Museums, science centres and university labs want a life-size robot head that copies a visitor's facial expressions. It stands on a table as an adult woman's head and neck on low shoulders, with a soft, lifelike face, hair and a scarf. A phone on a tripod films the visitor, and a laptop turns the picture into positions and sends them by USB. Both belong to the buyer.

The head must nod, tilt, turn, look about, blink, raise its brows, smile and speak. Visitors stand close, so neither fingers nor hair may get into the neck. A stop switch must still the face and neck yet keep the laptop connected, and the head must not drop when power goes. The buyer's technician has only hand tools.

We sell from a catalogue. We have an assembly room, an electronics bench and a small mould room. Job shops nearby cast, machine, mould, print, form sheet and wire, and make circuit boards.

| Target or limit | Value |
|---|---|
| Volume | 100 a year |
| Height with hair | at most 410 mm |
| Width and depth at rest, supply plug in, scarf aside | at most 250 x 250 mm |
| Mass | at most 3.5 kg |
| Distance between eyes | 62 mm (adult woman) |
| Nod / tilt / turn | ±20° / ±15° / ±40° |
| Gaze sideways / up and down | ±30° / ±20° |
| Jaw opening, head level | at least 15° |
| Brow lift | at least 7 mm |
| Eyelids close | within 0.1 s |
| Duty | 8 h a day, indoors, 15 to 30 °C |
| Supply | external adapter, 24 V, 300 W |
| Service | face covering off and on uncut; any face drive reached in 30 min |
| Cost to build | at most €2,500 |

---

**What has to move, and how hard**

I count 24 motions: three in the neck, one jaw, three for the gaze, four lids, four brows, two cheeks, three lip points and two at each mouth corner. At €2,500 a head, industrial actuators with encoders are out. Hobby servos with metal gears and built-in potentiometers cost far less, and I rate them at a third of stall torque for the all-day duty. Two sizes will do: a 6 g servo (0.36 N·m stall, 0.12 rated) for the face and a standard 65 g one (3.2 N·m stall) for the neck. The jaw needs two servos, so there are 25.

The face servos could sit in the base and pull cables. But 22 cables through a neck that turns would change tension with every nod. I put these servos in the head, next to what they move, and accept the heat. A 30 mm fan in the crown draws air up the neck and over them.

**A neck that stays up without power**

I estimate head and wig at 1.22 kg, with the centre of mass 73 mm above the nod axis. Three stacked servos would carry that weight in bending on their output shafts. Instead an aluminium post carries a universal joint, and two servos low in the shoulders tip a platform through push rods. Both rods together nod the head; opposed, they tilt it. In the nod, crank and platform lever are both 24 mm, so the pair gives 6.4 N·m at stall and 2.1 rated. A stalled servo loads its rod with 3.2/0.024 = 133 N. An M3 rod, 128 mm between balls, buckles at about 190 N. But at full nod and tilt together the crank's arm shrinks to about 17.5 mm and the load grows to 183 N, so the rods need a stiffening tube before release.

The third servo turns the head on a 20 x 32 x 7 mm ball bearing. Its spline slides in the horn with 0.3 mm of end float, so it carries torque only.

Hobby servos have no brakes. Leaning, the head falls with 1.22 x 9.81 x 0.073 = 0.87 N·m per radian. Two extension springs pull at 17.6 N each on legs 20 mm below the joint, from studs 104 mm below it. They right it with 2 x 17.6 x 20 x 104/84 N·mm, also 0.87 N·m per radian. The legs sit 4.5 mm behind the axis, which adds 0.16 N·m backward against the weight of the face.

**Skin that comes off**

The skin is 3 mm silicone, Shore 00-30. Bonded to the mechanism it would have to be cut for every repair. I bond 43 small steel anchors into it instead. Each has a 5 mm shank that stands in a socket on a magnet. The socket takes the sideways pull, and the magnet lets go at about 5 N. Face, nape and neck skins are seamed into one closed tube, which keeps fingers and hair out of the joint. The tube resists turning; I estimate 0.55 N·m at full turn, against 1.05 rated.

**Brows, jaw and mouth**

The inner brow point lies about 45 mm ahead of its pivot. A servo driving that arm directly gives 0.12/0.045 = 2.7 N, too little to move skin with confidence. A 7 mm horn pulling a tail 26 mm above the pivot gives 3.7:1, so about 10 N. Cheeks and lips use the same kind of lever. Each mouth corner must go up and back, so two 10 mm horns and two links carry it.

For the jaw I estimate 0.6 to 0.9 N·m of skin tension. One servo at 4:1 is rated at 0.48 N·m and loses. Two, one on each side, give 0.96.

**Eyes 62 mm apart**

The eyes always look up and down together, so one servo tilts a cradle that carries both. Each eye then has its own servo for looking sideways, 21 mm behind it, through a parallelogram. With a 7 mm crank, 0.2 mm of play in a hole would be 1.6° of gaze. Those links are therefore reamed to 3.0 mm for 2.97 mm shoulders, about 0.25° per pin. The lids are 1.2 mm shells, 0.8 mm off the eyeball, held at the nose and at the outer corner, because the link pulls between those two points.

**Making a hundred a year**

Skull, frames, lids, levers, links and the other load-bearing plastic pieces come to some forty different shapes, many with sockets or undercuts. Injection tools for them would never pay back at this volume, so they are printed in PA12 powder, and bores that matter are reamed afterwards. Eyeballs, irises and teeth are printed in resin, which comes out smoother. Skins need moulds in any case. Metal goes where stiffness, threads or fits ask for it: a laser-cut 8 mm aluminium base plate, bent steel servo brackets, a milled post, turned bearing seats, and thin steel plates at the eyes' outer corners. The base plate's 0.6 kg also sits usefully low.

**Wires and power**

Wiring every face servo to the base would take 66 wires through the neck. Two pulse boards in the skull cut that to 11: four for data and the fan, four for power and three for the turning servo. They run with slack between two ties.

If everything stalls, the face draws 22 x 1.3 A x 6 V = 172 W and the neck 3 x 4 A x 7.4 V = 89 W. That is 260 W before losses and 276 W with them, within the adapter's 300 W. Three step-down modules feed the neck and each half of the face. The stop switch cuts these three rails and leaves the logic running.

**Putting it together, and getting back in**

Post, the two rod servos, springs, power board and controller go on the base plate first, then neck core, shell and neck skin. The head base with its bearing and jaw drives follows. The eye unit is built on the bench, fitted to the face frame with its servos, and the frame screws on from behind. Jaw, skull face and skins come next, and every axis is run before the face skin goes on. For service the skin pulls off and rolls down the neck. With the skull's cap and back off, three screws free the skull's face and bare the face servos; the lower lip's comes away with the jaw.

**Check against the brief**

- Height: met, 366 mm.
- Width and depth: met, 210 x 226 mm with the plug in.
- Mass: met on an estimate of 3.0 kg; to be weighed.
- Eye distance: met, 62 mm.
- Nod, tilt, turn: the joints allow ±25°, ±20°, ±45°; to be tested against the skin's resistance.
- Gaze: met, ±35° and ±25°.
- Jaw: the linkage opens it 20° with the head level; to be tested against the skin, as the torque margin is thin.
- Brow lift: about 8 mm by the linkage; to be tested with the skin on.
- Lids: the full 50° takes 0.07 s at no-load speed; to be tested with skin on.
- Closed neck: the seamed skin shuts it above the shoulders, and the seams' life is to be tested. Lower down, open sides up to about 48 mm high would let a hand or hair in toward the cranks and push rods. Walls 3 mm thick, printed in one with the shoulder shell, therefore close both sides to 5 mm above the table, which is below the base plate's underside. Hair would have to creep under them, turn up round the plate and cross 60 mm of it to reach a crank. The rear panel's 20 x 20 mm USB window, though, is open round its plug, about 50 mm from the push rods, and must get a close-fitting cover. The ovals in the shoulders are hollows 1.5 mm deep, as holes would let hair in too. The fan draws its air under the two sides, through 2 x 150 x 5 = 1,500 mm², against about 400 mm² in the fan itself. But the power board has no vents above it, so the heat test has to be run with the shell on.
- Stop with the laptop still connected: met by the separate logic supply; only the cooling fan inside the skull runs on.
- Head stays up without power: balanced on paper with an estimated mass, facing forward; to be tested. Turned 45°, the face pulls 0.16 x sin 45° = 0.11 N·m sideways, so what the unpowered gears hold has to be measured.
- Duty: to be tested, both heat in the skull and servo wear.
- Supply: met, 24 V x 11.5 A = 276 W of 300 W with everything stalled, losses included.
- Service: the skin comes off uncut, all screws take hand tools and the face servos plug in; the 30 minutes are to be tested.
- Cost: not costed, so not shown; it needs quotes for the whole parts list. Hobby servos, tool-free printing and bought hair and scarf serve it.

Some weak spots remain. The open jaw can meet the neck, so the controller limits it to 55° less the nod, the tilt and half the turn; in the furthest combined poses the mouth stays shut. No skin point is driven sideways, so the lips cannot purse; whether speech will do without that is a question for the buyer. Until its resettable fuse opens, a stalled servo pulls the tail of its brow lever, inner or outer, with 0.36/0.007 = 51 N. That makes about 57 MPa at the hub, where printed PA12 bears about 48, so the 5.4 x 4.2 mm tails of all four must grow. And the base is small: when the head stands loose, a backward push at the forehead of about 3 x 9.81 x 58/310 = 5.5 N tips it over. As visitors stand close, the base plate has four M5 threads for screws up through the table top, which cost the buyer four holes in the table; consent to them is still to be sought. A push of 100 N then pulls each front screw with 100 x 310/(2 x 143) = 108 N, which is little for an M5. The screws are to come in the box with washers and a drilling template, none of them in the model yet: M5 x 40 for table tops of 15 to 27 mm, M5 x 50 for up to 37 mm. Until they are in, the head belongs out of visitors' reach. The screws of the shoulder shell and the rear panel sit under the base plate, so for work in the base the head must first come off the table; the face servos are reached with it in place.

design.py (build123d, millimetres) builds the pieces and their assembly, and ends with product, the parts list, where each made piece names the folder of its shop programs. Its other words: bodies: what moves as one, the first standing still; joins: how the copies of a body hold; joints: a tree, each at 0 in the pose drawn; loops: pins that close a linkage; springs: their two ends; cables: drawn only; order: each copy with the way it comes from, and how far; show: about six seconds of the product at work; bends: pressed aside as the other moves; limbs: a latch, tab or flap that bends as part of its piece; yearly: how many are made in a year; spec: the ratings, loads, sizes and flows of such a product; drives: what moves each axis; tolerances: datums, sizes and fits that matter, by piece. Part 1 of 4:

FILE: design.py
import math
from bisect import bisect
from functools import cache

from build123d import *


# Tabletop android head. It faces -y, its left is +x, and the neck's axis is z.
# Phone, tripod and laptop stand free of it and are left out: the cables end at the back of the base.

# ---- Face
EYE_X, EYE_Y, EYE_Z = 31, -72, 254
EYE_R, IRIS_D = 12.5, 13
LID_GAP, LID_T = 0.8, 1.2
LID_IN, LID_OUT = EYE_R + LID_GAP, EYE_R + LID_GAP + LID_T
LID_SKIN_R = 15.5
MOUTH_Z, MOUTH_HALF = 191, 23
SKIN_T, SKULL_T = 3, 2.2
# Control rows of the head: height, half width, depth to the front, depth to the back, fullness.
HEAD_ROWS = [(151, 12, 68, 12, 2.3), (152, 26, 80, 26, 2.25), (159, 36, 89, 36, 2.3), (172, 47, 87, 42, 2.45), (188, 55, 88, 52, 2.7), (205, 61, 89, 68, 2.85), (225, 65, 87, 84, 3),
             (248, 66, 85, 93, 2.85), (272, 67, 88, 95, 2.7), (296, 66, 87, 91, 2.45), (320, 59, 75, 78, 2.25), (341, 43, 54, 55, 2.15), (353, 24, 29, 29, 2.1), (355, 9, 11, 12, 2)]
BACK_FULLNESS = 2.2
FACE_PITCH = [(150, 2.4), (172, 2), (180, 1.1), (215, 1.1), (228, 2.2), (242, 1.6), (266, 1.8), (290, 6), (356, 8)]  # height, distance between sections
SKULL_PITCH = [(150, 5), (280, 6), (356, 9)]
# Swellings of the bone: height of the swelling, its middle (x, z) and its reach (x, z).
BONE = [(2.8, 36, 226, 18, 21), (-2.4, 19, 256, 10, 10), (-0.8, 47, 256, 10, 9), (1, 31, 268, 18, 9), (1.2, 0, 164, 13, 8), (-1.6, 24, 190, 10, 11), (1, 32, 241, 12, 7)]
NOSE_ROWS = [(204, 0, 6), (208, 0.8, 6), (211, 4.5, 6.5), (214, 11, 7.5), (218, 15.5, 8.8), (222, 16.5, 9), (227, 14.6, 8.6), (235, 11, 8), (245, 6.6, 7.8), (255, 3, 8), (263, 1.2, 9), (276, 0, 10)]  # z, height, half width
NOSE_WING, NOSTRIL = (7.5, 8.5, 217, 7.5, 7), (2.6, 7, 212.5, 3, 1.8)
LID_FOLD, LID_FOLD_UP, LID_ROLL, LID_ROLL_DOWN, LID_FOLD_HALF = 0.6, 5.5, 0.5, 3, 13  # the fold above the eye's opening and the roll under it
LIP_ROWS = [(0, 7.8, 0, 11), (5, 9, 0.4, 10.6), (10, 7.8, 0.6, 8.8), (15, 5.2, 0.8, 5.2), (20, 2.8, 1.3, 1.2), (24, 2.2, 2.2, -1.5)]  # x, upper edge, parting, lower edge
UPPER_LIP, LOWER_LIP, MOUTH_SLIT = 4.2, 4.6, 0.8
EYE_TOP = [(-12.5, -3.5), (-8, 1.6), (-1, 4.2), (7, 3.6), (14, -0.6)]  # the eye's opening, from its middle
EYE_BOTTOM = [(-12.5, -3.5), (-6, -4.2), (1, -4.6), (8, -3.6), (14, -0.6)]
BROW_LINE = [(16, 268.6, 0.8), (20, 269.2, 2), (27, 270, 2), (36, 270.3, 1.6), (44, 269.4, 1.2), (51, 267, 0.4)]  # x, z, half width

# ---- Wig
WIG_ROWS = [(116, 79, 84, 96, 2.4), (148, 85, 88, 103, 2.4), (185, 87, 90, 104, 2.35), (225, 84, 91, 104, 2.3), (262, 86, 93, 105, 2.3), (296, 81, 92, 100, 2.2), (326, 69, 80, 84, 2.1),
            (350, 50, 60, 59, 2.05), (365, 26, 34, 28, 2), (366, 5, 6, 6, 2)]
WIG_LOCKS, WIG_RIPPLE = 64, 0.7
WIG_T, WIG_CROWN, WIG_FRINGE = 3.2, 354, 50
WIG_HEM, WIG_HEM_SLOPE = 139, (0.125, 0.1)  # the hair's ends fall toward the left and the back
# Hairline round the face, as seen from the front: each list is one smooth edge, and locks end where two meet.
HAIRLINE = [[(-62, 110), (-61, 190), (-60, 240), (-56, 275), (-48, 305), (-38, 326)], [(-38, 326), (-43, 302), (-48, 274)], [(-48, 274), (-42, 292), (-36, 312)],
            [(-36, 312), (-39, 290), (-43, 268)], [(-43, 268), (-32, 294), (-24, 318), (-17, 338)], [(-17, 338), (-15, 314), (-9, 292), (3, 271)], [(3, 271), (2, 275), (1, 280)],
            [(1, 280), (6, 273), (12, 268)], [(12, 268), (12.5, 271), (12.5, 275)], [(12.5, 275), (16, 271), (21, 269)], [(21, 269), (22, 272), (22, 276)], [(22, 276), (26, 272), (31, 270)],
            [(31, 270), (32, 273), (32, 277)], [(32, 277), (38, 272), (44, 269)], [(44, 269), (45, 272), (45, 276)], [(45, 276), (53, 262), (58, 235), (57, 190), (52, 150), (50, 110)]]

# ---- Shoulders and neck
# Control rows of the bust: height, half width, depth to the front and to the back, y of the ridge, fullness in front and behind.
BUST_ROWS = [(5, 130, 130, 62, 25, 2.05, 4), (14, 130, 130, 62, 25, 2.05, 4), (21, 130, 130, 62, 25, 2.05, 4), (25, 129, 127, 62, 25, 2.05, 4), (37, 126, 118, 60, 25, 2.05, 3.6), (51, 121, 104, 50, 25, 2.05, 3),
             (64, 114, 85, 38, 23, 2, 2.4), (72, 78, 66, 40, 14, 2, 2.1), (82, 52, 51, 43, 4, 2, 2), (98, 44, 44, 44, 0, 2, 2), (128, 43, 43, 43, 0, 2, 2), (145, 43, 45, 43, 0, 2, 2),
             (160, 43, 52, 43, 0, 2, 2), (176, 43, 54, 46, 0, 2, 2), (192, 43, 54, 46, 0, 2, 2)]
BUST_PITCH = [(0, 5), (20, 3), (30, 7), (90, 7), (130, 7), (148, 6), (194, 8)]
SHELL_T = 3
SHELL_SIDE = [(-130, 66), (-60, 91), (-10, 101), (40, 105), (100, 102)]  # y, half width: the upright sides
NECKLINE = (56, 88, 56, 1.75)  # half width, depth to the front and to the back, fullness
NECK_FLANGE, HEM_GAP = 8, 0.3
# The face skin runs on down the throat. Under the scarf and the hair, it and the nape skin lap over the neck skin at half thickness
THROAT_SEAM, NAPE_SEAM, SEAM_LAP = 118, 144, 12
CURTAIN_Z, CURTAIN_NOTCH = 186, 14
# The rigid core under the neck skin: its top edge (y, z) dips where the open jaw folds the throat
CORE_LINE, CORE_T, CORE_GAP = [(-100, 104), (-22, 104), (4, 140), (60, 140)], 2.2, 0.5
CORE_LEGS, CORE_LEG_D, CORE_WEB_Z = [(27, -17), (-27, -17)], 8, (72, 100)
VENT_ACROSS, VENT_COLUMNS, VENT_PITCH, VENT_LOW, VENT_BACK = 10.8, 8, 9.2, 33.5, 62
VENT_LARGE, VENT_SMALL, VENT_MARGIN = (8.5, 5.5), (6, 4.4), 6.5  # width, length
ARCH_VENT, ARCH_VENT_IN, ARCH_VENT_FIRST, ARCH_VENT_PITCH = (4, 8), 7, -46, 13.5

# ---- Scarf
SCARF_ROWS = [(60, 60, 56, 56, 0), (66, 74, 68, 64, 2), (82, 82, 76, 68, 8), (104, 80, 77, 66, 14), (122, 69, 70, 60, 10), (134, 57, 58, 54, 3), (137, 48, 49, 48, 0)]  # z, half width, front, back, x of the middle
SCARF_FOLD, SCARF_FOLD_PITCH, SCARF_T, SCARF_LEAN = 4.5, 17, 3, 0.12
# Each end: its two edges and half its thickness, from the wrap down to the table.
SCARF_ENDS = [[((24, -56, 100), (46, -42, 100), 4), ((13, -86, 76), (55, -84, 73), 8), ((-30, -98, 61), (42, -104, 55), 7), ((-60, -105, 40), (32, -116, 35), 6), ((-45, -116, 14), (14, -127, 15), 5), ((-38, -126, 6), (11, -138, 6), 4)],
              [((52, 14, 112), (70, 18, 104), 4), ((60, -32, 117), (99, -22, 111), 10), ((72, -66, 95), (110, -58, 94), 11), ((74, -84, 77), (111, -80, 77), 9), ((53, -103, 52), (121, -102, 57), 8),
               ((49, -117, 25), (113, -118, 30), 6), ((62, -138, 6), (113, -128, 7), 4)]]
# The fringe of each end: the first and the last tassel as they lie on the table, and how many there are.
SCARF_FRINGES = [([(-44, -150), (-28, -176), (8, -199)], [(16, -152), (44, -172), (82, -178)], 11), ([(76, -160), (86, -200), (92, -238)], [(130, -148), (144, -178), (148, -208)], 11)]
STRAY_TASSEL = [(-44, -115, 16), (-58, -120, 7), (-69, -131, 2.6), (-70, -150, 2.4), (-67, -166, 2.2)]
TASSEL_D, TASSEL_KINKS, TASSEL_WANDER = 3.4, 7, 2.2

# ---- Bought units. Everything from here on lies under the covers
# Face servo, 6 g class, from the underside of its ears: case, ears, collar, 20-tooth spline.
FS_L, FS_W, FS_AX, FS_DOWN, FS_UP = 20.2, 8.5, 4.5, 12.5, 3.5
FS_EARS, FS_EAR_T, FS_PITCH = 28.6, 1.2, 24.6
FS_COLLAR_D, FS_COLLAR, FS_SPLINE_D, FS_TEETH, FS_TOP = 8.2, 6, 3.9, 20, 9.1
FS_MID, FS_LEAD = FS_AX - FS_L / 2, -9  # the lead leaves by the case's bottom
FS_HOLES = (FS_MID + FS_PITCH / 2, FS_MID - FS_PITCH / 2)
# Neck servo, standard 40 x 20 class with holes on 49.5 x 10 and a 25-tooth spline.
NS_L, NS_W, NS_AX, NS_DOWN, NS_UP = 40.4, 20, 10.1, 26.7, 10
NS_EARS, NS_EAR_T, NS_EAR_HOLE, NS_PITCH, NS_ACROSS = 54.5, 2.5, 4.5, 49.5, 10
NS_COLLAR_D, NS_COLLAR, NS_SPLINE_D, NS_TEETH, NS_TOP = 13, 11.6, 5.9, 25, 15.4
NS_MID, NS_WINDOW = NS_AX - NS_L / 2, (NS_L + 0.5, NS_W + 0.5)
NS_HOLES = [(NS_MID + u * NS_PITCH / 2, v * NS_ACROSS / 2) for u in (1, -1) for v in (1, -1)]
NECK_ARM_R, NECK_ARM_FACE, SPLINE_PLAY = 24, 18, 0.04
YAW_HORN_D, YAW_HORN_T, YAW_HORN_HUB, YAW_HORN_FLOOR = 20, 2.5, (8.2, 4.8), 1.2
BALL_D, BALL_W, BALL_LINK_L, BALL_LINK_BORE = 7, 8, 20, 12
BEARING_BORE, BEARING_D, BEARING_W, BEARING_INNER, BEARING_SHIELD = 20, 32, 7, 23.8, 24.2  # 6804
BUSH_BORE, BUSH_D, BUSH_L, BUSH_FLANGE, BUSH_T = 4, 5.5, 4, 9.5, 0.75
CROSS_SHOULDER, CROSS_THREAD = 6, 7
PIVOT_D, PIVOT_HEAD, PIVOT_L, EYE_PIVOT_L, PIVOT_THREAD, CRANK_THREAD = 3, 5, 2.5, 5, 4, 3
REAMED, RUNNING = PIVOT_D, 0.03  # the shoulders and the levers' axles are that much under their size
AXLE_D, AXLE_L, LEVER_AXLE_L = 3, 35, 80
MAGNET_D, MAGNET_T = 5, 2
CLIP_BORE, CLIP_D, CLIP_T, CLIP_MOUTH, CLIP_GROOVE = 2.3, 6, 0.6, 1.94, 0.64  # DIN 6799
SPRING_WIRE, SPRING_D, SPRING_FREE = 0.9, 8, 50
ANCHOR_D, ANCHOR_AF, ANCHOR_THREAD = 3, 6, 6
FAN_S, FAN_T, FAN_PITCH, FAN_BORE, FAN_HUB = 30, 10, 24, 27.6, 16
INLET_THREAD, INLET_FLANGE, INLET_NUT, PLUG_L = 20, 24, 23, 46  # LP-20
STOP_CUT = (19.2, 13)
FOOT_H, FOOT_SEAT = 6, 2.2
SPACER_L, NUT_AF, NUT_H, WASHER_T = 5, 5.5, 2.4, 0.5
EYE_BUSH_D, EYE_BUSH_L, GLUE_GAP = 5, 4, 0.1
TIE_W, TIE_T, TIE_HEAD = 2.5, 1, (5, 3.6, 4.7)
EAR_GRIP, SPOT_FACE = 5, 0.5  # every thread takes two diameters of plastic
PILOT_2, PILOT_22, PILOT_29 = 1.6, 1.75, 2.3  # for thread-forming screws
CLEAR_22, CLEAR_29, CLEAR_M3, CLEAR_M4 = 2.5, 3.3, 3.4, 4.5

# ---- Base
PLATE_T = 8
DECK = FOOT_H + PLATE_T
PLATE_FRONT, PLATE_SIDE, PLATE_R = -100, [(76, -72), (93, 10), (88, 79)], 8
FEET = [(side * x, y) for x, y in ((66, -56), (78, 58)) for side in (1, -1)]
SHELL_SCREWS = [(side * x, y) for x, y in ((68, -70), (70, 72)) for side in (1, -1)]
TABLE_SCREWS = [(side * x, y) for x, y in ((40, -85), (64, 52)) for side in (1, -1)]  # M5 threads, for screws that come up through the table top
BOARD_T = 1.6
POWER_BOARD, POWER_Y, POWER_HOLES = (116, 56), -51, [(u * 54, v * 24) for u in (1, -1) for v in (1, -1)]
BOARD_CORNER, RAILS = 2, {"right": 6, "left": 6, "neck": 7.4}  # volts
# Step-down module, sixteenth brick. Pins: 1 input, 2 on/off, 3 and 4 ground, 6 trim, 7 sense, 8 output.
BRICK, BRICK_H, BRICK_LIFT, BRICK_PIN_L, BRICK_ROW, BRICK_PITCH = (22.9, 33), 12.7, 1, 3, 13.97, 7.62
BRICK_PINS = {n: (u * BRICK_PITCH, v * BRICK_ROW, d) for n, u, v, d in ((1, -1, -1, 1), (2, 0, -1, 1), (3, 1, -1, 1), (4, 1, 1, 1.6), (6, 0, 1, 1), (7, -0.5, 1, 1), (8, -1, 1, 1.6))}  # x, y, diameter
BRICK_X, BRICK_Y, PIN_PLAY = (-26, -1, 24), -6, 0.3
FACE_AMPS, NECK_AMPS = 1.3, 4  # a stalled servo
POWER_PLUGS = {"inlet": (-52, 10), "stop": (-44, 23.5), "left": (-4, 24), "right": (-29, 24), "controller": (33, 24), "yaw": (50, 14), "left neck": (50, 3.5), "right neck": (50, -7)}
CONTROLLER_PLUGS = {"power": (15, 1), "head": (-15, 7.6)}
PULSE_PLUGS = {"supply": (0, 26.8), "bus": (-4.2, 19.8), "chain": (-4.2, 12.4), "fan": (7, 19.8)}
SERVO_SOCKETS, PLUG_H = [*((-17, 9.2 * k) for k in range(2, -3, -1)), (0, -27), *((17, 9.2 * k) for k in range(-2, 3))], 11
PH_PINS, XH_PINS, VH_PINS, XT_PINS, INLET_PINS, STOP_PINS = 2, 2.5, 3.96, 5, 11, 7  # from pin to pin
CONTROLLER, CONTROLLER_Y, CONTROLLER_Z, CONTROLLER_HOLES = (46, 46), 52.5, DECK + 6, [(u * 19, v * 19) for u in (1, -1) for v in (1, -1)]
PANEL_Y, PANEL_T, PANEL_HALF, PANEL_TOP, PANEL_FLOOR = 76, 2, 56, DECK + 28, 2.5
PANEL_Z, INLET_X, STOP_X, USB_WINDOW, PANEL_RIB_X = DECK + 14.5, -39, 39, (20, 20), 25.5
INLET_WALL = 3
INLET_Y = PANEL_Y + PANEL_T - INLET_WALL
PANEL_SCREWS = [(30, 48), (-30, 48)]

# ---- Neck
NECK_Z = 170
CROSS, CROSS_TAP = 18, 7.8
CHEEK_IN, CHEEK_OUT, WAVE_GAP = CROSS / 2 + BUSH_T + 0.1, 14, 0.7
PLATFORM_IN, PLATFORM_OUT = CROSS / 2 + BUSH_T + 0.2, CROSS / 2 + CROSS_SHOULDER - WAVE_GAP  # wave washers take up the roll axis's end float
POST_DEPTH, POST_SLOT, POST_SLOT_R, POST_SCREW_X, POST_TAP = 16, 19, 4, 8, 12
NECK_SERVO_Z, ROD_X = 42, 20
BRACKET_X = ROD_X + BALL_W / 2 + NECK_ARM_FACE
BRACKET_T, BRACKET_R, BRACKET_W, BRACKET_FOOT, BRACKET_TOP, WINDOW_R = 3, 3, 64, 30, 40, 1
BRACKET_HOLES = [(23, -26), (23, 26)]
ROD_L = NECK_Z - NECK_SERVO_Z - 2 * (BALL_LINK_L - 9)
PLATFORM_Z, PLATFORM_T, PLATFORM_D = NECK_Z + 13, 6.5, 36
LUG_X, LUG_T, LUG_R = ROD_X - BALL_W / 2 - WASHER_T, 8, 4.6
# Two springs of 17.6 N pull on legs that hang below and behind the joint. They right the head with 0.9 N m a radian, against 0.88 of its weight,
# and their 0.16 N m backward carries the face: without power the head stays up.
SPRING_X, SPRING_Y, SPRING_TOP, SPRING_FOOT, LEG_R = 27, 4.5, NECK_Z - 20, 66, 4
BEARING_Z = 192
DISC_Z, DISC_D, DISC_T, DISC_BORE, DISC_RECESS, DISC_PILOT, DISC_PCD = BEARING_Z + BEARING_W, 23, 2.5, 5.5, (YAW_HORN_D + 0.05, 1), (8, 2), 14
YAW_HORN_Z, SPLINE_FLOAT = DISC_Z + DISC_T - DISC_RECESS[1], 0.3
YAW_SERVO_Z = YAW_HORN_Z + YAW_HORN_FLOOR + SPLINE_FLOAT + NS_TOP
CLAMP_GAP, LEAD_IN = 0.2, 0.3  # each seat is that much shorter than its ring, so that the screws clamp the ring
SEAT_L = BEARING_W - CLAMP_GAP
HOUSING_D, HOUSING_BORE, HOUSING_LIP, HOUSING_SPIGOT, HOUSING_FLANGE, HOUSING_PCD = 36, 28.8, 1.5, 1, (46, 2.5), 41

# ---- Head base, skull and jaw
FLOOR_Z, FLOOR_T = DISC_Z - HOUSING_SPIGOT, 4
WALL_Y, WALL_T, WALL_TOP = -23, 4, 239
WALL_SEAT = WALL_Y + WALL_T - SPOT_FACE
SIDE_X, SIDE_BACK = 33.5, 21
JAW_Y, JAW_Z, JAW_PAD_X, JAW_PAD_T, JAW_ARM_W = -8, 219, 44, 3.5, 8
JAW_TAIL, JAW_TAIL_DIP, JAW_LINK, JAW_SERVO_AT = 28, 10, 17.6, (12.6, 237)  # on each side a servo pulls the tail of the arm, at 4 to 1 and more
JAW_SEAT_X, JAW_NUT_X = JAW_PAD_X + BUSH_T + 0.15 - CROSS_SHOULDER, 35
JAW_ARM_ANGLE, JAW_ARM_HOLES = 32, (30.5, 36.5)  # degrees forward of plumb
JAW_FORK_L, JAW_FORK_T, JAW_FORK_DEPTH, JAW_FORK_PLAY, JAW_FORK_LEAD = 11, 3, 3.5, 0.1, 0.5
JAW_LINE = [(-100, 170), (-60, 173), (-40, 192), (-18, 196)]
THROAT, THROAT_TOP, JAW_HOLLOW = (51, 60), 162, (88, 178)  # the open jaw clears the neck post in a full nod; the hollow: diameter, top
THROAT_GUARD, GUARD_HALF, GUARD_T = [(-61, 155.4), (-45.5, 161.6)], 17, 1.6  # a smooth ramp keeps the throat's skin off the lip servo
SKULL_LINE = [(-100, 172), (-61, 175), (-41, 194), (-38, FLOOR_Z)]
SKULL_WINDOWS = [(30.5, 265, 44, 53, 9), (36, 214, 16, 26, 5)]  # x, z, width, height, corner: eye with brow, cheek
MOUTH_WINDOW = (66, 215, 8)  # width, top, corner
SKULL_SCREW = (54, 233)
FOREHEAD_Y, FOREHEAD_Z, FOREHEAD_BLOCK = -52, 322, 10
BACK_T, BACK_SCREWS, CAP_Z, CAP_SCREWS = 3, [(54.5, 212), (59, 280)], 305, [(54, 22), (-54, 22), (0, 78)]
FAN_Y, FAN_Z, DUCT_T, VANE_T, VANE_PITCH = 48, 320, 2, 1.2, 5.6
TRAY_Z, TRAY_T, TRAY_SCREWS = 246, 2.5, [(31.5, -7), (-31.5, -7), (0, 44)]
BUNDLE, POST_TIE_Z, TRAY_TIE_Z, TIE_FINGER = (14.4, 3.5), 92, 262, (15, 3)  # the wires through the neck lie side by side
PULSE_BOARD, PULSE_X, PULSE_Y, PULSE_Z, PULSE_HOLES = (42, 62), 24, 31, 252, [(u * 17.5, v * 27.5) for u in (1, -1) for v in (1, -1)]
TRAY_TIE_Y = PULSE_Y + PULSE_BOARD[1] / 2 + 1 + TIE_FINGER[1]

# ---- Skin anchors
# The head of a steel anchor lies in the middle of the skin. Its shank takes the skin's pull in a socket, on a magnet that lets go at about 5 N.
SHANK_D, SHANK_L, BUTTON_D, BUTTON_T, BUTTON_COVER = 5, 3.5, 7.5, 0.6, 1.5
SOCKET_D, SOCKET_BORE, SOCKET_FLOOR = 7.6, 5.3, 1
MAGNET_DEPTH = BUTTON_COVER + BUTTON_T + SHANK_L
SOCKET_DEPTH = MAGNET_DEPTH + MAGNET_T + SOCKET_FLOOR
# Those on skull, jaw and neck core, on both sides: seen from the front (x, z), from the left (y, z), from below and from above (x, y).
SKULL_ANCHORS, CHIN_ANCHORS = [(24, 310), (0, 280), (20, 228)], [(13, 166)]
RIM_ANCHORS, JOWL_ANCHORS = [(-8, 203), (-8, 250), (-8, 298), (-8, 342)], [(-41.5, 184)]
THROAT_ANCHORS, NAPE_ANCHORS, HEM_ANCHORS = [(0, -64.5), (26, -58.5), (45.5, -28)], [(53.4, 12), (28, 47.4)], [(20, -58), (38, -24), (22, 40)]

# ---- Face mechanism
HUB_D, HUB_LOW, HUB_TOP, ARM_TOP, BOSS_D, BOSS_L = 6.8, FS_COLLAR + 0.3, 10.6, 9.3, 5.4, 4.2
LINK_T, LINK_W, LINK_EYE, PLAY = 2.1, 3.4, 6, 0.2
LINK_MID = ARM_TOP + PLAY + LINK_T / 2
SHORT_HORN, MIDDLE_HORN, LONG_HORN, HORN_END = 7, 10, 14, 4.8
LEVER_HUB_D, LEVER_LINK, LOWER_LIP_LINK, LEVER_HEIGHTS, LOWER_LIP_HEIGHTS = 7, 10, 7, (6.6, 5.4, 4.4), (5, 4, 4)
FRAME_IN, FRAME_OUT, SEAT_X, OUTER_SEAT_X = 9, 13, 15.6, 29  # servos that lie bottom to bottom leave room for their leads
FRAME_TOP, FRAME_BROW = 318, -48
FRAME_OUTLINE = [(WALL_Y, 176.5), (-57, 176.5), (-57, 209), (-74, 209), (-74, 222), (-38.5, 222), (-38.5, 273.5), (FRAME_BROW, 273.5), (FRAME_BROW, 294), (-60, 306), (-60, FRAME_TOP),
                 (1, FRAME_TOP), (1, 306), (-7.5, 297), (-7.5, 247), (WALL_Y, 247)]
FRAME_SCREWS = [(side * 14.5, z) for z in (207, 232) for side in (1, -1)]
FRAME_PEGS = [(side * 5, 232) for side in (1, -1)]
NOSE_BRIDGE = (8, -77, -69, 198.5, 222)  # half width, y and z from, to
# Left face servos on the frame: x of the ears, y and z of the output, the way the case lies.
UP, FORWARD, BACK, DOWN = (0, 0, 1), (0, -1, 0), (0, 1, 0), (0, 0, -1)
SERVO_SEATS = {"inner brow": (SEAT_X, -39, 312, FORWARD), "outer brow": (OUTER_SEAT_X, -20.5, 312, BACK), "lower lid": (SEAT_X, -28, 284, UP), "upper lid": (SEAT_X + 9, -16, 284, UP),
               "cheek": (OUTER_SEAT_X, -34, 229, UP), "upper lip": (SEAT_X, -37, 215, FORWARD), "corner up": (SEAT_X, -35, 193.5, FORWARD), "corner down": (SEAT_X + LINK_T + PLAY, -35, 182.5, FORWARD)}
LOWER_LIP_SEAT = (-3.5, -67.5, 167)
FLOORED, PLUG_WAY = ("cheek", "outer brow"), (9, 5.4)  # these seats have a floor, with a way for the lead's JST PH plug
PITCH_SERVO_Y, PITCH_SEAT = -28, 12.4
# Each left skin lever: its anchor (x, z), its pivot and the pin that its link pulls (y, z), and the knee of its arm.
BROW_AXLE, LIP_AXLE, LOWER_LIP_PIVOT = (FRAME_BROW + 7, 279), (-62, 215), (-48, 174.5)
SKIN_LEVERS = {"inner brow": ((20, 277), BROW_AXLE, (-50.5, 305), (21, -62, 283)), "outer brow": ((47, 276), BROW_AXLE, (-32.5, 305), (39, -56, 281.5)),
               "cheek": ((38.5, 216), LIP_AXLE, (-41, 221), (35.5, -67, 215.5)), "upper lip": ((11, 204.5), LIP_AXLE, (-44.5, 226.5), (17.5, -73, 208)),
               "lower lip": ((0, 174), LOWER_LIP_PIVOT, (-74, 175), (3.7, -67.5, 176.6))}
LOWER_LIP_PIVOT_X, LIP_NOTCH = LOWER_LIP_SEAT[0] + ARM_TOP + PLAY / 2 - EYE_PIVOT_L, (21, 9.6)
LEVER_CLIP_X = OUTER_SEAT_X + ARM_TOP + PLAY  # the hubs run end to end between frame and clip
CORNER_ANCHOR, CORNER_PIVOT, CORNER_LINKS = (28, 192), (-68.5, 193), (32, 34.5)
EYE_ROOM, EYE_RIM, EYE_FLOOR, IRIS_SEAT, EYE_TENON = 11.3, 2.3, 6.5, 10, (6, 3, 2.5)
YAW_SERVO_BACK, CRADLE_T, ROCKER_PAD, EYE_FLANGE = 21, EAR_GRIP, 3, 2.5
CRADLE_RAIL, CRADLE_KEY = FS_W / 2 + 2.4, (4, 2.4, 3)  # the cradle stops against a lip on the rocker, with its key in the lip's notch
UPPER_LID, LOWER_LID = (17, 88), (-21, -76)  # degrees above the line of sight
LID_TAB, UPPER_TAB, LOWER_TAB = 19, 122, 118
UPPER_LID_LINK, LOWER_LID_LINK = 50, 33.5
ROCKER_HALF, EYE_POST, LOWER_HUB, UPPER_HUB, LID_HUB_D = 3.9, (4.1, 7.9), (7.95, 11.95), (12, 16), 8
CLIP_X, BUSH_PROUD, LID_ROOT_R = UPPER_HUB[1] + 0.1, 0.2, 7.5  # the lids' bushes run end to end between post and clip
BUSH_SEAT = EYE_BUSH_D - 0.05  # reamed: a press fit for brass in nylon
# At the outer corner of the eye each lid has an ear on a pin. Sizes from the eye's middle.
LID_PIN_D, LID_PIN_L, LID_PIN_PRESS, LID_EAR_D, LID_EAR_T, LID_CONE = 2, 4, 0.02, 4.8, 1, (12.2, 7.7, 3.4)  # the cone's foot: x and radius, and its radius at the ear
LID_EAR_BORE = LID_PIN_D + RUNNING
LOWER_EAR, UPPER_EAR, PIVOT_PLATE_X = (LID_IN + k * (LID_EAR_T + PLAY) for k in range(3))
PIVOT_PLATE_T, PIVOT_PLATE_NOSE, PIVOT_PLATE_W, PIVOT_PLATE_KNEE = 1, 4.4, 6, (15, -5)
PIVOT_PLATE_SCREWS, PIVOT_PLATE_HOLE = (-12.5, -20.5), 2.8  # z; the holes leave 0.3 each way to set the lids' gap
OUTRIGGER_IN, OUTRIGGER_Y, OUTRIGGER_Z, OUTRIGGER_SWEEP = 10.2, (-4, 4, 18.5), (-27, -17, -9), (0, 8.6)  # y: front, rear, post's rear; z: foot, top, post's top; x and y between which the front follows the cheek
BAIL_D, BAIL_SPAN, BAIL_BEND, BAIL_LEG, BAIL_IN, BAIL_SEAT = 0.5, 80, 0.6, 1.1, 7, 0.7  # the span, and the way in from the lid's edge, in degrees
AXLE_SCREW_X, AXLE_BOSS = sum(EYE_POST) / 2, 7
AXLE_SCREWS = [(Vector(x, *axle), Vector(way)) for x, axle, way in ((AXLE_SCREW_X, (EYE_Y, EYE_Z), UP), ((FRAME_IN + FRAME_OUT) / 2, BROW_AXLE, FORWARD), ((FRAME_IN + FRAME_OUT) / 2, LIP_AXLE, UP))]
ROCKER_SCREW_X, EYE_FRAME_SCREWS = 7.2, [(4.5, 216), (-4.5, 216)]
UPPER_ARCH, LOWER_ARCH, ARCH_END = (17, 81.6), (15.5, 80), -67  # half width, depth to the front
UPPER_TEETH_SCREWS, LOWER_TEETH_SCREWS = [(4, -73), (-4, -73)], [(-6, -72), (-6, -64.5)]
GUM_T, TOOTH_H, LOWER_GUM_Z = 3, 6, 179.8
TONGUE_Y, TONGUE_R, TONGUE_H = -67.5, 10, 5
STUD_D, STUD_L, STUD_HEAD, STUD_HEAD_T = 4, 1.6, 7, 1.4


# ---- Curves and sculpted bodies
def curve(knots, values, t):
    """A smooth curve through the values that never overshoots them."""
    k = min(max(bisect(knots, t) - 1, 0), len(knots) - 2)
    rate = lambda i: (values[i + 1] - values[i]) / (knots[i + 1] - knots[i])

    def slope(i):
        p, q = rate(max(i - 1, 0)), rate(min(i, len(knots) - 2))
        return 2 * p * q / (p + q) if p * q > 0 else 0

    h = knots[k + 1] - knots[k]
    s = min(max((t - knots[k]) / h, 0), 1)
    return (1 + 2 * s) * (1 - s) ** 2 * values[k] + s * (1 - s) ** 2 * h * slope(k) + s * s * (3 - 2 * s) * values[k + 1] + s * s * (s - 1) * h * slope(k + 1)


def lookup(rows, t):
    knots, *columns = zip(*rows)
    return [curve(knots, column, t) for column in columns]


def faired(rows, t):
    """The row at t (0 to 1) of the cubic B-spline that has these control rows."""
    rows = [[2 * a - b for a, b in zip(*rows[:2])], *rows, [2 * b - a for a, b in zip(*rows[-2:])]]
    k = min(int(t * (len(rows) - 3)), len(rows) - 4)
    s = t * (len(rows) - 3) - k
    share = ((1 - s) ** 3, 3 * s ** 3 - 6 * s * s + 4, -3 * s ** 3 + 3 * s * s + 3 * s + 1, s ** 3)
    return [sum(w * v for w, v in zip(share, column)) / 6 for column in zip(*rows[k:k + 4])]


def levels(rows, pitch):
    """Faired rows, as far apart along the outline as pitch asks at each height."""
    fine, run = [faired(rows, k / 600) for k in range(601)], [0]
    for a, b in zip(fine, fine[1:]):
        run.append(run[-1] + math.dist(a[:3], b[:3]) / lookup(pitch, a[0])[0])
    count = round(run[-1])
    return [faired(rows, curve(run, range(601), run[-1] * k / count) / 600) for k in range(count + 1)]


def where(test):
    """The value from 0 to 1 at which test stops being true."""
    low, high = 0.0, 1.0
    for _ in range(24):
        low, high = ((low + high) / 2, high) if test((low + high) / 2) else (low, (low + high) / 2)
    return low


def swell(u, v=0.0, power=2.0):
    return math.exp(-math.hypot(u, v) ** power)


def oval(angle, half, fore, back, n, n_back=None):
    """A point of a full oval; angle 0 is the front and 90 the left."""
    s, c = math.sin(math.radians(angle)), math.cos(math.radians(angle))
    n = n if c > 0 else n_back or n
    r = (abs(s) ** n + abs(c) ** n) ** (-1 / n)
    return half * r * s, -(fore if c > 0 else back) * r * c


def both_sides(side):
    """A ring from its left half, which runs from the front to the back."""
    return [(-x, y, z) for x, y, z in side[:0:-1]] + side[:-1]


def sunk(rings, depth):
    """The rings moved inward, square to their surface; the first and the last stay level."""
    out = []
    for i, ring in enumerate(rings):
        below, above = rings[max(i - 1, 0)], rings[min(i + 1, len(rings) - 1)]
        ways = [(Vector(ring[(k + 1) % len(ring)]) - Vector(ring[k - 1])).cross(Vector(above[k]) - Vector(below[k])).normalized() for k in range(len(ring))]
        out.append([Vector(p) - way * depth for p, way in zip(ring, ways)])
    for i in (0, -1):
        z = sum(p.Z for p in out[i]) / len(out[i])
        out[i] = [Vector(p.X, p.Y, z) for p in out[i]]
    return out


def closed(ring):
    return Wire([Edge.make_spline([Vector(p) for p in ring], periodic=True, parameters=list(range(len(ring) + 1)))])


def lofted(rings, ruled=False):
    return Solid.make_loft([closed(ring) for ring in rings], ruled)


def bone(x, z):
    return sum(high * swell((x - at_x) / wide, (z - at_z) / tall) for high, at_x, at_z, wide, tall in BONE)


def flesh(x, y, z):
    """The y of the face with nose, lips and eyelids laid on the bone at y."""
    high, wide = lookup(NOSE_ROWS, z)
    ridge = high * (0.72 * swell(x / wide, power=2.3) + 0.28 * swell(x / (1.7 * wide)))
    wing = NOSE_WING[0] * swell((x - NOSE_WING[1]) / NOSE_WING[3], (z - NOSE_WING[2]) / NOSE_WING[4], 3.4)
    top, parting, low = lookup(LIP_ROWS, x)
    up, fade, above, below = z - MOUTH_Z - parting, swell(x / (0.76 * MOUTH_HALF), power=3), max(top - parting, 1), max(low + parting, 1)
    upper = UPPER_LIP * fade * swell((up - 0.55 * above) / (0.55 * above + 0.8), power=2.6)
    lower = LOWER_LIP * fade * swell((up + 0.46 * below) / (0.48 * below + 0.8), power=2.8)
    philtrum = 1.6 * swell(x / 15, (z - MOUTH_Z - 10) / 6) - 0.6 * swell(x / 3, (z - MOUTH_Z - 12) / 4)
    dimple = 0.9 * swell((x - MOUTH_HALF) / 4, up / 4)
    nostril = NOSTRIL[0] * swell((x - NOSTRIL[1]) / NOSTRIL[3], (z - NOSTRIL[2]) / NOSTRIL[4], 2.6)
    face = -y + (ridge ** 3 + wing ** 3) ** (1 / 3) + (upper ** 3 + lower ** 3) ** (1 / 3) + philtrum - dimple - nostril
    folds = sum(high * swell((x - EYE_X) / LID_FOLD_HALF, (z - EYE_Z - lookup(edge, x - EYE_X)[0] - off) / 1.9, 2.6)
                for high, edge, off in ((LID_FOLD, EYE_TOP, LID_FOLD_UP), (LID_ROLL, EYE_BOTTOM, -LID_ROLL_DOWN)))
    off = math.hypot((x - EYE_X) / 1.08, z - EYE_Z) / LID_SKIN_R
    lid = -EYE_Y + LID_SKIN_R * (1 - off ** 2 / 2 - off ** 4 / 5)
    return -(max(face, lid) + max(4 - abs(face - lid), 0) ** 2 / 16 + folds)


def on_face(x, z, bare=False):
    """The point of the skin, or of the bare form under nose and lips, that is seen from the front at x, z."""
    _, half, fore, _, n = faired(HEAD_ROWS, where(lambda t: faired(HEAD_ROWS, t)[0] < z))
    y = -fore * (1 - abs(x / half) ** n) ** (1 / n) - bone(abs(x), z)
    return Vector(x, y if bare else flesh(abs(x), y, z), z)


def head_rings(face):
    count, even = (36, 0.5) if face else (14, 0.75)
    angles = [90 * (even * k / count + (1 - even) * (k / count) ** 3) for k in range(count + 1)] + [96, 104, 113, 123, 134, 145, 156, 168, 180]
    rings = []
    for z, half, fore, back, n in levels(HEAD_ROWS, FACE_PITCH if face else SKULL_PITCH):
        side = []
        for angle in angles:
            x, y = oval(angle, half, fore, back, n, BACK_FULLNESS)
            ahead = min(max(-1.6 * y / fore, 0), 1) ** 2
            y -= bone(x, z) * ahead
            side.append((x, y + (flesh(x, y, z) - y) * ahead if face else y, z))
        rings.append(both_sides(side))
    return rings


@cache
def face_form():
    return lofted(head_rings(True))


@cache
def head_form(depth):
    """The head without nose and lips, so deep under the skin's surface."""
    return lofted(sunk(head_rings(False), depth))


@cache
def bust_form(depth):
    """Shoulders and neck, so deep under the shell's surface; the deeper bodies reach further at both ends."""
    rings = []
    for z, half, fore, back, ridge, n, n_back in levels(BUST_ROWS, BUST_PITCH):
        side = [oval(7.5 * k, half, fore, back, n, n_back) for k in range(25)]
        rings.append(both_sides([(x, y + ridge, z) for x, y in side]))
    rings = sunk(rings, depth)
    for i, way in ((0, -1), (-1, 1)):
        rings[i] = [p + Vector(0, 0, way * max(depth, 0) / 4) for p in rings[i]]
    return lofted(rings)


def bust_height(x, y):
    def inside(t):
        _, half, fore, back, ridge, n, n_back = faired(BUST_ROWS, t)
        depth, n = (fore, n) if y < ridge else (back, n_back)
        return abs(x / half) ** n + abs((y - ridge) / depth) ** n < 1

    return faired(BUST_ROWS, where(inside))[0]


def on_bust(x, y):
    """The plane that touches the shell above x, y."""
    rise = [bust_height(x + u, y + v) - bust_height(x - u, y - v) for u, v in ((0.5, 0), (0, 0.5))]
    return Plane((x, y, bust_height(x, y)), x_dir=(1, 0, rise[0]), z_dir=(-rise[0], -rise[1], 1))


def neckline(angle, grown):
    half, fore, back, n = NECKLINE
    return oval(angle, half + grown, fore + grown, back + grown, n, 2)


def neckline_prism(grown):
    return Solid.extrude(Face(closed([(*neckline(180 + 10 * k, grown), -10) for k in range(36)])), (0, 0, 230))


def block(x0, x1, y0, y1, z0, z1, mode=Mode.ADD):
    with Locations(((x0 + x1) / 2, (y0 + y1) / 2, (z0 + z1) / 2)):
        Box(abs(x1 - x0), abs(y1 - y0), abs(z1 - z0), mode=mode)


def rod(a, b, d):
    """A round bar, boss or hole from a to b."""
    a, b = Vector(a), Vector(b)
    return Solid.make_cylinder(d / 2, (b - a).length, Plane(a, z_dir=b - a))


def lug(a, b, d, outward):
    """A boss from a to b with a web that runs out into the wall."""
    a, b = Vector(a), Vector(b)
    with BuildPart() as boss:
        with BuildSketch(Plane(a, x_dir=outward, z_dir=b - a)):
            with Locations((10, 0)):
                SlotCenterToCenter(20, d)
        extrude(amount=(b - a).length)
    return boss.part


def mirrored(left):
    with BuildPart() as right:
        add(left)
        mirror(about=Plane.YZ, mode=Mode.REPLACE)
    return right.part


# ---- Skin, hair and scarf
def eye_opening(side):
    top, bottom = ([Vector(side * (EYE_X + x), EYE_Y - 2, EYE_Z + z) for x, z in line] for line in (EYE_TOP, EYE_BOTTOM))
    return Solid.extrude(Face(Wire([Edge.make_spline(top), Edge.make_spline(bottom)])), (0, -30, 0))


def mouth_opening():
    line = [(x * (MOUTH_HALF - 1) / 4, MOUTH_Z + lookup(LIP_ROWS, abs(x) * (MOUTH_HALF - 1) / 4)[1]) for x in range(-4, 5)]
    top, bottom = ([Vector(x, -70, z + way * MOUTH_SLIT / 2) for x, z in line] for way in (1, -1))
    return Solid.extrude(Face(Wire([Edge.make_spline(top), Edge.make_line(top[-1], bottom[-1]), Edge.make_spline(bottom), Edge.make_line(top[0], bottom[0])])), (0, -40, 0))


def on_side(y, z):
    """The point of the bare form that is seen from the left at y, z."""
    _, half, fore, _, n = faired(HEAD_ROWS, where(lambda t: faired(HEAD_ROWS, t)[0] < z))
    return Vector(half * (1 - abs(y / fore) ** n) ** (1 / n), y, z)


def on_bone(x, z):
    return on_face(x, z, bare=True)


def under_head(x, y):
    """The point of the bare form that is seen from below at x, y."""
    def outside(t):
        _, half, fore, back, n = faired(HEAD_ROWS, t / 2)
        depth, n = (fore, n) if y < 0 else (back, BACK_FULLNESS)
        return abs(x / half) ** n + abs(y / depth) ** n > 1

    return Vector(x, y, faired(HEAD_ROWS, where(outside) / 2)[0])


def anchor_place(surface, u, v, side=1):
    """The plane that touches the skin over an anchor, with z pointing inward."""
    at, way = surface(u, v), (surface(u + 1, v) - surface(u - 1, v)).cross(surface(u, v + 1) - surface(u, v - 1))
    way *= math.copysign(1, -way.X * at.X - way.Y * at.Y)
    return Plane((side * at.X, at.Y, at.Z), z_dir=(side * way.X, way.Y, way.Z))


def anchor_places(surface, points):
    return [anchor_place(surface, u, v, side) for u, v in points for side in ((1, -1) if u else (1,))]


def skull_anchors():
    return anchor_places(on_bone, SKULL_ANCHORS) + anchor_places(on_side, RIM_ANCHORS)


def jaw_anchors():
    return anchor_places(on_bone, CHIN_ANCHORS) + anchor_places(on_side, JOWL_ANCHORS) + anchor_places(under_head, THROAT_ANCHORS)


def nape_anchors():
    return anchor_places(under_head, NAPE_ANCHORS)


def hem_anchors():
    return anchor_places(lambda x, y: Vector(x, y, bust_height(x, y)), HEM_ANCHORS)


def moving_anchors(name):
    return anchor_places(on_bone, [CORNER_ANCHOR if name == "corner up" else SKIN_LEVERS[name][0]])


def plug(place, start, end, d):
    """A round bar or hole under the skin, between two depths."""
    return Solid.make_cylinder(d / 2, end - start, place.offset(start))


def sockets(places, start=SKIN_T + 1):
    return [plug(place, start, SOCKET_DEPTH, SOCKET_D) for place in places]


def socket_bores(places):
    return [plug(place, 0, MAGNET_DEPTH + MAGNET_T, SOCKET_BORE) for place in places]


def button_holes(places):
    """The undercut pockets in a skin for its anchors' heads."""
    return [plug(place, BUTTON_COVER, BUTTON_COVER + BUTTON_T, BUTTON_D) + plug(place, BUTTON_COVER + BUTTON_T, MAGNET_DEPTH, SHANK_D) for place in places]


def make_skin_anchor():
    """The shank's end stands on the magnet at z = 0."""
    with BuildPart() as anchor:
        add([rod((0, 0, 0), (0, 0, SHANK_L), SHANK_D), rod((0, 0, SHANK_L), (0, 0, SHANK_L + BUTTON_T), BUTTON_D)])
        chamfer(anchor.edges().sort_by(Axis.Z)[0], LEAD_IN)
    return anchor.part


def neck_way(half, fore, top):
    """An oval opening round the neck."""
    with BuildPart() as way:
        with BuildSketch(Plane.XY.offset(top)):
            Ellipse(fore, half, rotation=90)
        extrude(amount=-80)
    return way.part


def eye_socket(side):
    """The room that the skin leaves for the lids, their bails and their outer pivot."""
    foot, wide, narrow = LID_CONE
    with BuildPart() as room:
        Sphere(LID_OUT + GLUE_GAP, rotation=(0, 0, 90))
        add(Solid.make_cone(wide + PLAY, narrow + PLAY, UPPER_EAR + LID_EAR_T - foot, Plane.YZ.offset(foot)))
        for nose, end in ((PIVOT_PLATE_NOSE, PIVOT_PLATE_X + PIVOT_PLATE_T), (LID_PIN_D, LOWER_EAR + LID_PIN_L)):
            with BuildSketch(Plane.YZ.offset(UPPER_EAR)) as relief:
                add(pivot_plate_outline((nose - PIVOT_PLATE_NOSE) / 2 + PLAY))
            extrude(relief.sketch, end + PLAY - UPPER_EAR)
        add([bail_place(angles) * make_lid_bail(BAIL_D + GLUE_GAP) for angles in (UPPER_LID, LOWER_LID)])
    return Location((side * EYE_X, EYE_Y, EYE_Z)) * (room.part if side > 0 else mirrored(room.part))


def neck_form(depth, low, high):
    """The neck between two heights, so deep under the skin's surface."""
    with BuildPart() as neck:
        add(bust_form(depth))
        block(-80, 80, -80, 80, low, high, Mode.INTERSECT)
    return neck.part


def neck_hollow(seam):
    """The inside of the neck above a seam, with the step for its lap."""
    return neck_form(SKIN_T, seam - 1, FLOOR_Z) + neck_form(SKIN_T / 2, seam - 2, seam + SEAM_LAP)


@cache
def face_skin_room():
    """All that the face skin may fill: before the ears' plane and outside the core, with a pocket for each anchor and a flat seat for each lever."""
    moving = [place for name in (*SKIN_LEVERS, "corner up") for place in moving_anchors(name)]
    with BuildPart() as core:
        add(head_form(SKIN_T))
        add([neck_hollow(THROAT_SEAM), eye_socket(1), eye_socket(-1), *sockets(moving, SKIN_T)])
        add(button_holes(skull_anchors() + jaw_anchors() + moving))
    with BuildPart() as room:
        block(-90, 90, -125, 0, THROAT_SEAM, 380)
        add(core.part, mode=Mode.SUBTRACT)
        add([eye_opening(1), eye_opening(-1), mouth_opening()], mode=Mode.SUBTRACT)
    return room.part


# Each skin is one shot of heat-cured liquid silicone rubber, Shore 00-30.
def make_face_skin():
    with BuildPart() as skin:
        add(face_form())
        add(neck_form(0, THROAT_SEAM - 3, FLOOR_Z))
        add(face_skin_room(), mode=Mode.INTERSECT)
    return skin.part


def nape_skin_room():
    """All that the nape skin may fill: behind the ears' plane, from its seam up to the skull."""
    with BuildPart() as room:
        block(-90, 90, 0, 110, NAPE_SEAM, FLOOR_Z - HEM_GAP)
        for core in (head_form(SKIN_T), neck_hollow(NAPE_SEAM), button_holes(nape_anchors())):
            add(core, mode=Mode.SUBTRACT)
    return room.part

def make_nape_skin():
    with BuildPart() as skin:
        add(head_form(0))
        add(neck_form(0, NAPE_SEAM - 3, FLOOR_Z))
        add(nape_skin_room(), mode=Mode.INTERSECT)
    return skin.part


def make_left_brow():
    with BuildPart() as brow:
        rings = []
        for k in range(12):
            x, z, half = faired(BROW_LINE, k / 11)
            top, middle, low = (on_face(x, z + way * half) + Vector(0, -0.3, 0) for way in (1, 0, -1))
            rings.append(Wire([Edge.make_spline([a, middle + Vector(0, way * 0.35, 0), b], parameters=[0, 1, 2]) for a, way, b in ((top, 1, low), (low, -1, top))]))
        add(Solid.make_loft(rings))
    return brow.part


def make_right_brow():
    return mirrored(make_left_brow())


def make_left_lash():
    with BuildPart() as lash:
        rings, line = [], [*EYE_TOP, (18, -0.8)]
        for k in range(14):
            x = line[0][0] + 1 + (line[-1][0] - line[0][0] - 1) * k / 13
            full = 0.25 + 0.75 * math.sin(math.pi * (k / 13) ** 1.3) ** 0.7
            z = EYE_Z + lookup(line, x)[0] + 0.9 * full
            top, middle, low = (on_face(EYE_X + x, z + way * 1.1 * full) for way in (1, 0, -1))
            rings.append(Wire.make_polygon([top, low, middle - Vector(0, 2 * full, 0)]))
        add(Solid.make_loft(rings))
    return lash.part


def make_right_lash():
    return mirrored(make_left_lash())


def wig_rings(under=0):
    """The hair's outside with its locks, or a smooth body so far under it."""
    rings, count = [], 36 if under else 2 * WIG_LOCKS
    for z, half, fore, back, n in levels(WIG_ROWS, [(140, 10), (370, 10)]):
        ring = []
        for k in range(count):
            x, y = oval(180 + 360 * k / count, half, fore, back, n)
            lock = 1 if under else 1 + WIG_RIPPLE * ((-1) ** k * (0.6 + 0.4 * math.sin(1.3 * k + z / 40)) + 0.6 * math.sin(0.59 * k)) / WIG_ROWS[4][1]
            ring.append((x * lock, y * lock, z))
        rings.append(ring)
    return sunk([ring for ring in rings if ring[0][2] < WIG_CROWN], under) if under else rings


def make_wig():
    """The hair lies on the crown and the forehead, and hangs free of the skull as a curtain."""
    cap = [ring for ring in head_rings(False) if ring[0][2] > EYE_Z + 20]
    hang = [[(x, y, z) for x, y, _ in cap[0]] for z in range(112, int(cap[0][0][2]) - 4, 12)]
    with BuildPart() as air:
        add(lofted(wig_rings(WIG_T)))
        split(bisect_by=Plane.XZ.offset(WIG_FRINGE), keep=Keep.BOTTOM)
    with BuildPart() as wig:
        add(Solid.make_loft([Wire([Edge.make_spline([Vector(ring[k + j]) for j in (-1, 0, 1)], parameters=[0, 1, 2]) for k in range(0, len(ring), 2)]) for ring in wig_rings()]))
        split(bisect_by=Plane((0, 0, WIG_HEM), z_dir=(*WIG_HEM_SLOPE, 1)), keep=Keep.TOP)
        add(air.part, mode=Mode.SUBTRACT)
        add(lofted(sunk(hang + cap, -0.1)), mode=Mode.SUBTRACT)
        with BuildSketch(Plane.XZ.offset(10)):
            with BuildLine():
                for edge in HAIRLINE:
                    Spline(*edge)
                Line(HAIRLINE[-1][-1], HAIRLINE[0][0])
            make_face()
        extrude(amount=110, mode=Mode.SUBTRACT)
    return wig.part


def scarf_end(rows, phase):
    """A pleated band that is lofted between its two edges."""
    rows, rings = [(k, *a, *b, thick) for k, (a, b, thick) in enumerate(rows)], []
    for k in range(3 * len(rows) - 2):
        row, ahead, behind = (lookup(rows, k / 3 + step) for step in (0, 0.2, -0.2))
        a, b = Vector(row[:3]), Vector(row[3:6])
        out = (Vector(ahead[:3]) + Vector(ahead[3:6]) - Vector(behind[:3]) - Vector(behind[3:6])).cross(b - a).normalized()
        top, under = [], []
        for j in range(17):
            across, face = -math.cos(math.pi * j / 16), math.sin(math.pi * j / 16)
            middle = (a + b) / 2 + (b - a) * across / 2
            top.append(middle + out * row[6] * face * (0.85 + 0.5 * math.sin(8 * across + phase + 0.3 * k)))
            under.append(middle - out * row[6] * face * 0.85)
        rings.append(Wire([Edge.make_spline(half, parameters=list(range(17))) for half in (top, under[::-1])]))
    return Solid.make_loft(rings)


def tassel(points, phase=0):
    """A twisted cord, which lies in kinks."""
    line = Edge.make_spline([Vector(p) for p in points])
    kinks = [line @ (k / TASSEL_KINKS) + (line % (k / TASSEL_KINKS)).cross(Vector(UP)) * TASSEL_WANDER * min(k / 3, 1) * math.sin(1.9 * k + phase) for k in range(TASSEL_KINKS + 1)]
    return Solid.sweep(Wire.make_circle(TASSEL_D / 2, Plane(kinks[0], z_dir=kinks[1] - kinks[0])), Wire.make_polygon(kinks, close=False), transition=Transition.RIGHT)


def scarf_wrap(under=0):
    """The folds round the neck, or the air so far under their cloth."""
    rings, low, high = [], SCARF_ROWS[0][0], SCARF_ROWS[-1][0]
    for k in range(49 if under else 53):
        z, ring = low + (high - low) * k / 52, []
        half, fore, back, middle = lookup(SCARF_ROWS, z)
        for angle in range(180, 540, 10):
            a = math.radians(angle)
            wave = 2 * math.pi * (z + 7 * math.cos(a + 0.3) + 4 * math.sin(2 * a + z / 14)) / SCARF_FOLD_PITCH
            fold = -under - SCARF_FOLD * (1 - (k / 26 - 1) ** 6) * (0.75 * math.cos(wave) + 0.15 * math.cos(2 * wave)) * abs(math.cos(a / 2)) ** 0.7
            x, y = oval(angle, half + fold, fore + fold, back + fold, 2)
            ring.append((x + middle, y, z + SCARF_LEAN * x * (k / 52) ** 2))
        rings.append(ring)
    return lofted(rings[2::2], ruled=True) if under else lofted(rings)


def make_scarf():
    tassels = [tassel(STRAY_TASSEL)]
    for rows, (first, last, count) in zip(SCARF_ENDS, SCARF_FRINGES):
        for k in range(count):
            share = (k + 0.5) / count
            hem, above = (Vector(a) * (1 - share) + Vector(b) * share for a, b, _ in rows[:-3:-1])
            lying = [Vector(*p, TASSEL_D / 2) * (1 - share) + Vector(*q, TASSEL_D / 2) * share for p, q in zip(first, last)]
            lying[-1] += (lying[-1] - lying[-2]) * 0.3 * math.sin(2.4 * k)
            tassels.append(tassel([hem + (above - hem) * 0.15, *(p + Vector(0, 0, 1.1) for p in lying)], 1.3 * k))
    with BuildPart() as scarf:
        add(scarf_wrap())
        for phase, rows in enumerate(SCARF_ENDS):
            add(scarf_end(rows, 2 * phase))
        add(scarf_wrap(SCARF_T), mode=Mode.SUBTRACT)
        add(bust_form(-0.1), mode=Mode.SUBTRACT)
        add(tassels)
    return scarf.part


def vent(x, y, size):
    mouth = on_bust(x, y).offset(2)
    return Solid.extrude(Face(Wire([Edge.make_ellipse(size[0] / 2, size[1] / 2, mouth)])), -mouth.z_dir * (2 + SHELL_T / 2))


def off_neckline(x, y, grown):
    half, fore, back, n = NECKLINE
    depth, n = (fore, n) if y < 0 else (back, 2)
    return abs(x / (half + grown)) ** n + abs(y / (depth + grown)) ** n > 1


def vents():
    """The shell's oval hollows, half its wall deep, so that no hair gets in: columns over the shoulder, larger beside the neckline and the rim, and a row along each side."""
    places = []
    for x in (VENT_ACROSS * (k + 0.5) for k in range(VENT_COLUMNS)):
        y = rim = PLATE_FRONT * where(lambda t: bust_height(x, PLATE_FRONT * t) > VENT_LOW)
        while y < VENT_BACK:
            if off_neckline(x, y, VENT_MARGIN) and lookup(SHELL_SIDE, y)[0] - x > ARCH_VENT_IN + VENT_MARGIN:
                places.append((x, y, VENT_SMALL if y > rim and off_neckline(x, y, VENT_ACROSS) else VENT_LARGE))
            y += VENT_PITCH * on_bust(x, y + VENT_PITCH / 3).y_dir.Y
    for k in range(int((VENT_BACK - ARCH_VENT_FIRST) / ARCH_VENT_PITCH)):
        y = ARCH_VENT_FIRST + k * ARCH_VENT_PITCH
        places.append((lookup(SHELL_SIDE, y)[0] - ARCH_VENT_IN, y, ARCH_VENT))
    return [vent(side * x, y, size) for x, y, size in places for side in (1, -1)]


def shell_sides(inset=0):
    """All that lies between the shell's upright sides, or so far inside them."""
    with BuildPart() as prism:
        with BuildSketch():
            with BuildLine():
                left, right = (Spline([(side * (x - inset), y) for y, x in SHELL_SIDE]) for side in (1, -1))
                Line(left @ 0, right @ 0)
                Line(left @ 1, right @ 1)
            make_face()
        extrude(amount=150, dir=UP)
    return prism.part


def make_shoulder_shell():
    """Its sides are closed, and keep hands and hair from the neck's cranks."""
    with BuildPart() as hollow:
        add(bust_form(SHELL_T))
        add(shell_sides(SHELL_T), mode=Mode.INTERSECT)
        add(neckline_prism(3), mode=Mode.SUBTRACT)
    with BuildPart() as recess:
        add(neckline_prism(0))
        add(bust_form(SKIN_T), mode=Mode.SUBTRACT)
    with BuildPart() as under_flange:
        add(bust_form(SKIN_T + SHELL_T))
        add(neckline_prism(6), mode=Mode.INTERSECT)
    with BuildPart() as lugs:
        add([lug((x, y, DECK), (x, y, DECK + 12), 8, (x, y, 0) if y < 0 else BACK) for x, y in SHELL_SCREWS])
        add(bust_form(SHELL_T / 2), mode=Mode.INTERSECT)
        add([rod((x, y, DECK), (x, y, DECK + 12), PILOT_29) for x, y in SHELL_SCREWS], mode=Mode.SUBTRACT)
    with BuildPart() as shell:
        add(bust_form(0))
        add(shell_sides(), mode=Mode.INTERSECT)
        for room in (neckline_prism(-NECK_FLANGE), under_flange.part, hollow.part, recess.part):
            add(room, mode=Mode.SUBTRACT)
        with BuildSketch(Plane.XZ.offset(1 - INLET_Y)):  # the rear panel draws out through this window
            RectangleRounded(2 * PANEL_HALF + 1, 2 * PANEL_TOP + 1, 4)
        extrude(amount=-20, mode=Mode.SUBTRACT)
        add(vents(), mode=Mode.SUBTRACT)
        add(lugs.part)
    return shell.part


def make_neck_core():
    """It stands on two legs in the shell's opening, so that the shell lifts past it."""
    with BuildPart() as room:
        add(bust_form(SKIN_T + CORE_T))
        add([lug((x, y, CORE_WEB_Z[0]), (x, y, CORE_WEB_Z[1]), CORE_LEG_D, (x, y, 0)) for x, y in CORE_LEGS] + sockets(hem_anchors()), mode=Mode.SUBTRACT)
    with BuildPart() as core:
        add(bust_form(SKIN_T))
        add(neckline_prism(-NECK_FLANGE - CORE_GAP), mode=Mode.INTERSECT)
        add(side_view([*CORE_LINE, (CORE_LINE[-1][0], DECK), (CORE_LINE[0][0], DECK)]), mode=Mode.INTERSECT)
        add(room.part, mode=Mode.SUBTRACT)
        add([rod((x, y, DECK), (x, y, CORE_WEB_Z[0]), CORE_LEG_D) for x, y in CORE_LEGS])
        add([rod((x, y, DECK), (x, y, DECK + 10), PILOT_29) for x, y in CORE_LEGS] + socket_bores(hem_anchors()), mode=Mode.SUBTRACT)
    return core.part


def below_seam(lap=0):
    return side_view([(-125, 2 * DECK), (110, 2 * DECK), (110, NAPE_SEAM + lap), (0, NAPE_SEAM + lap), (0, THROAT_SEAM + lap), (-125, THROAT_SEAM + lap)])


def neck_skin_form():
    """Chest and neck up to the seam, and the tongue of the lap above it."""
    with BuildPart() as tongue:
        add(neck_form(SKIN_T / 2, THROAT_SEAM - 1, FLOOR_Z))
        add(below_seam(SEAM_LAP), mode=Mode.INTERSECT)
    with BuildPart() as form:
        add(bust_form(0))
        add(below_seam(), mode=Mode.INTERSECT)
        add(tongue.part)
    return form.part


def neck_skin_room():
    """All that the neck skin may fill: inside the neckline and outside the core, with a pocket for each anchor."""
    with BuildPart() as room:
        add(neckline_prism(-HEM_GAP))
        add(bust_form(SKIN_T), mode=Mode.SUBTRACT)
        add(button_holes(hem_anchors()), mode=Mode.SUBTRACT)
    return room.part


def make_neck_skin():
    with BuildPart() as skin:
        add(neck_skin_form())
        add(neck_skin_room(), mode=Mode.INTERSECT)
    return skin.part
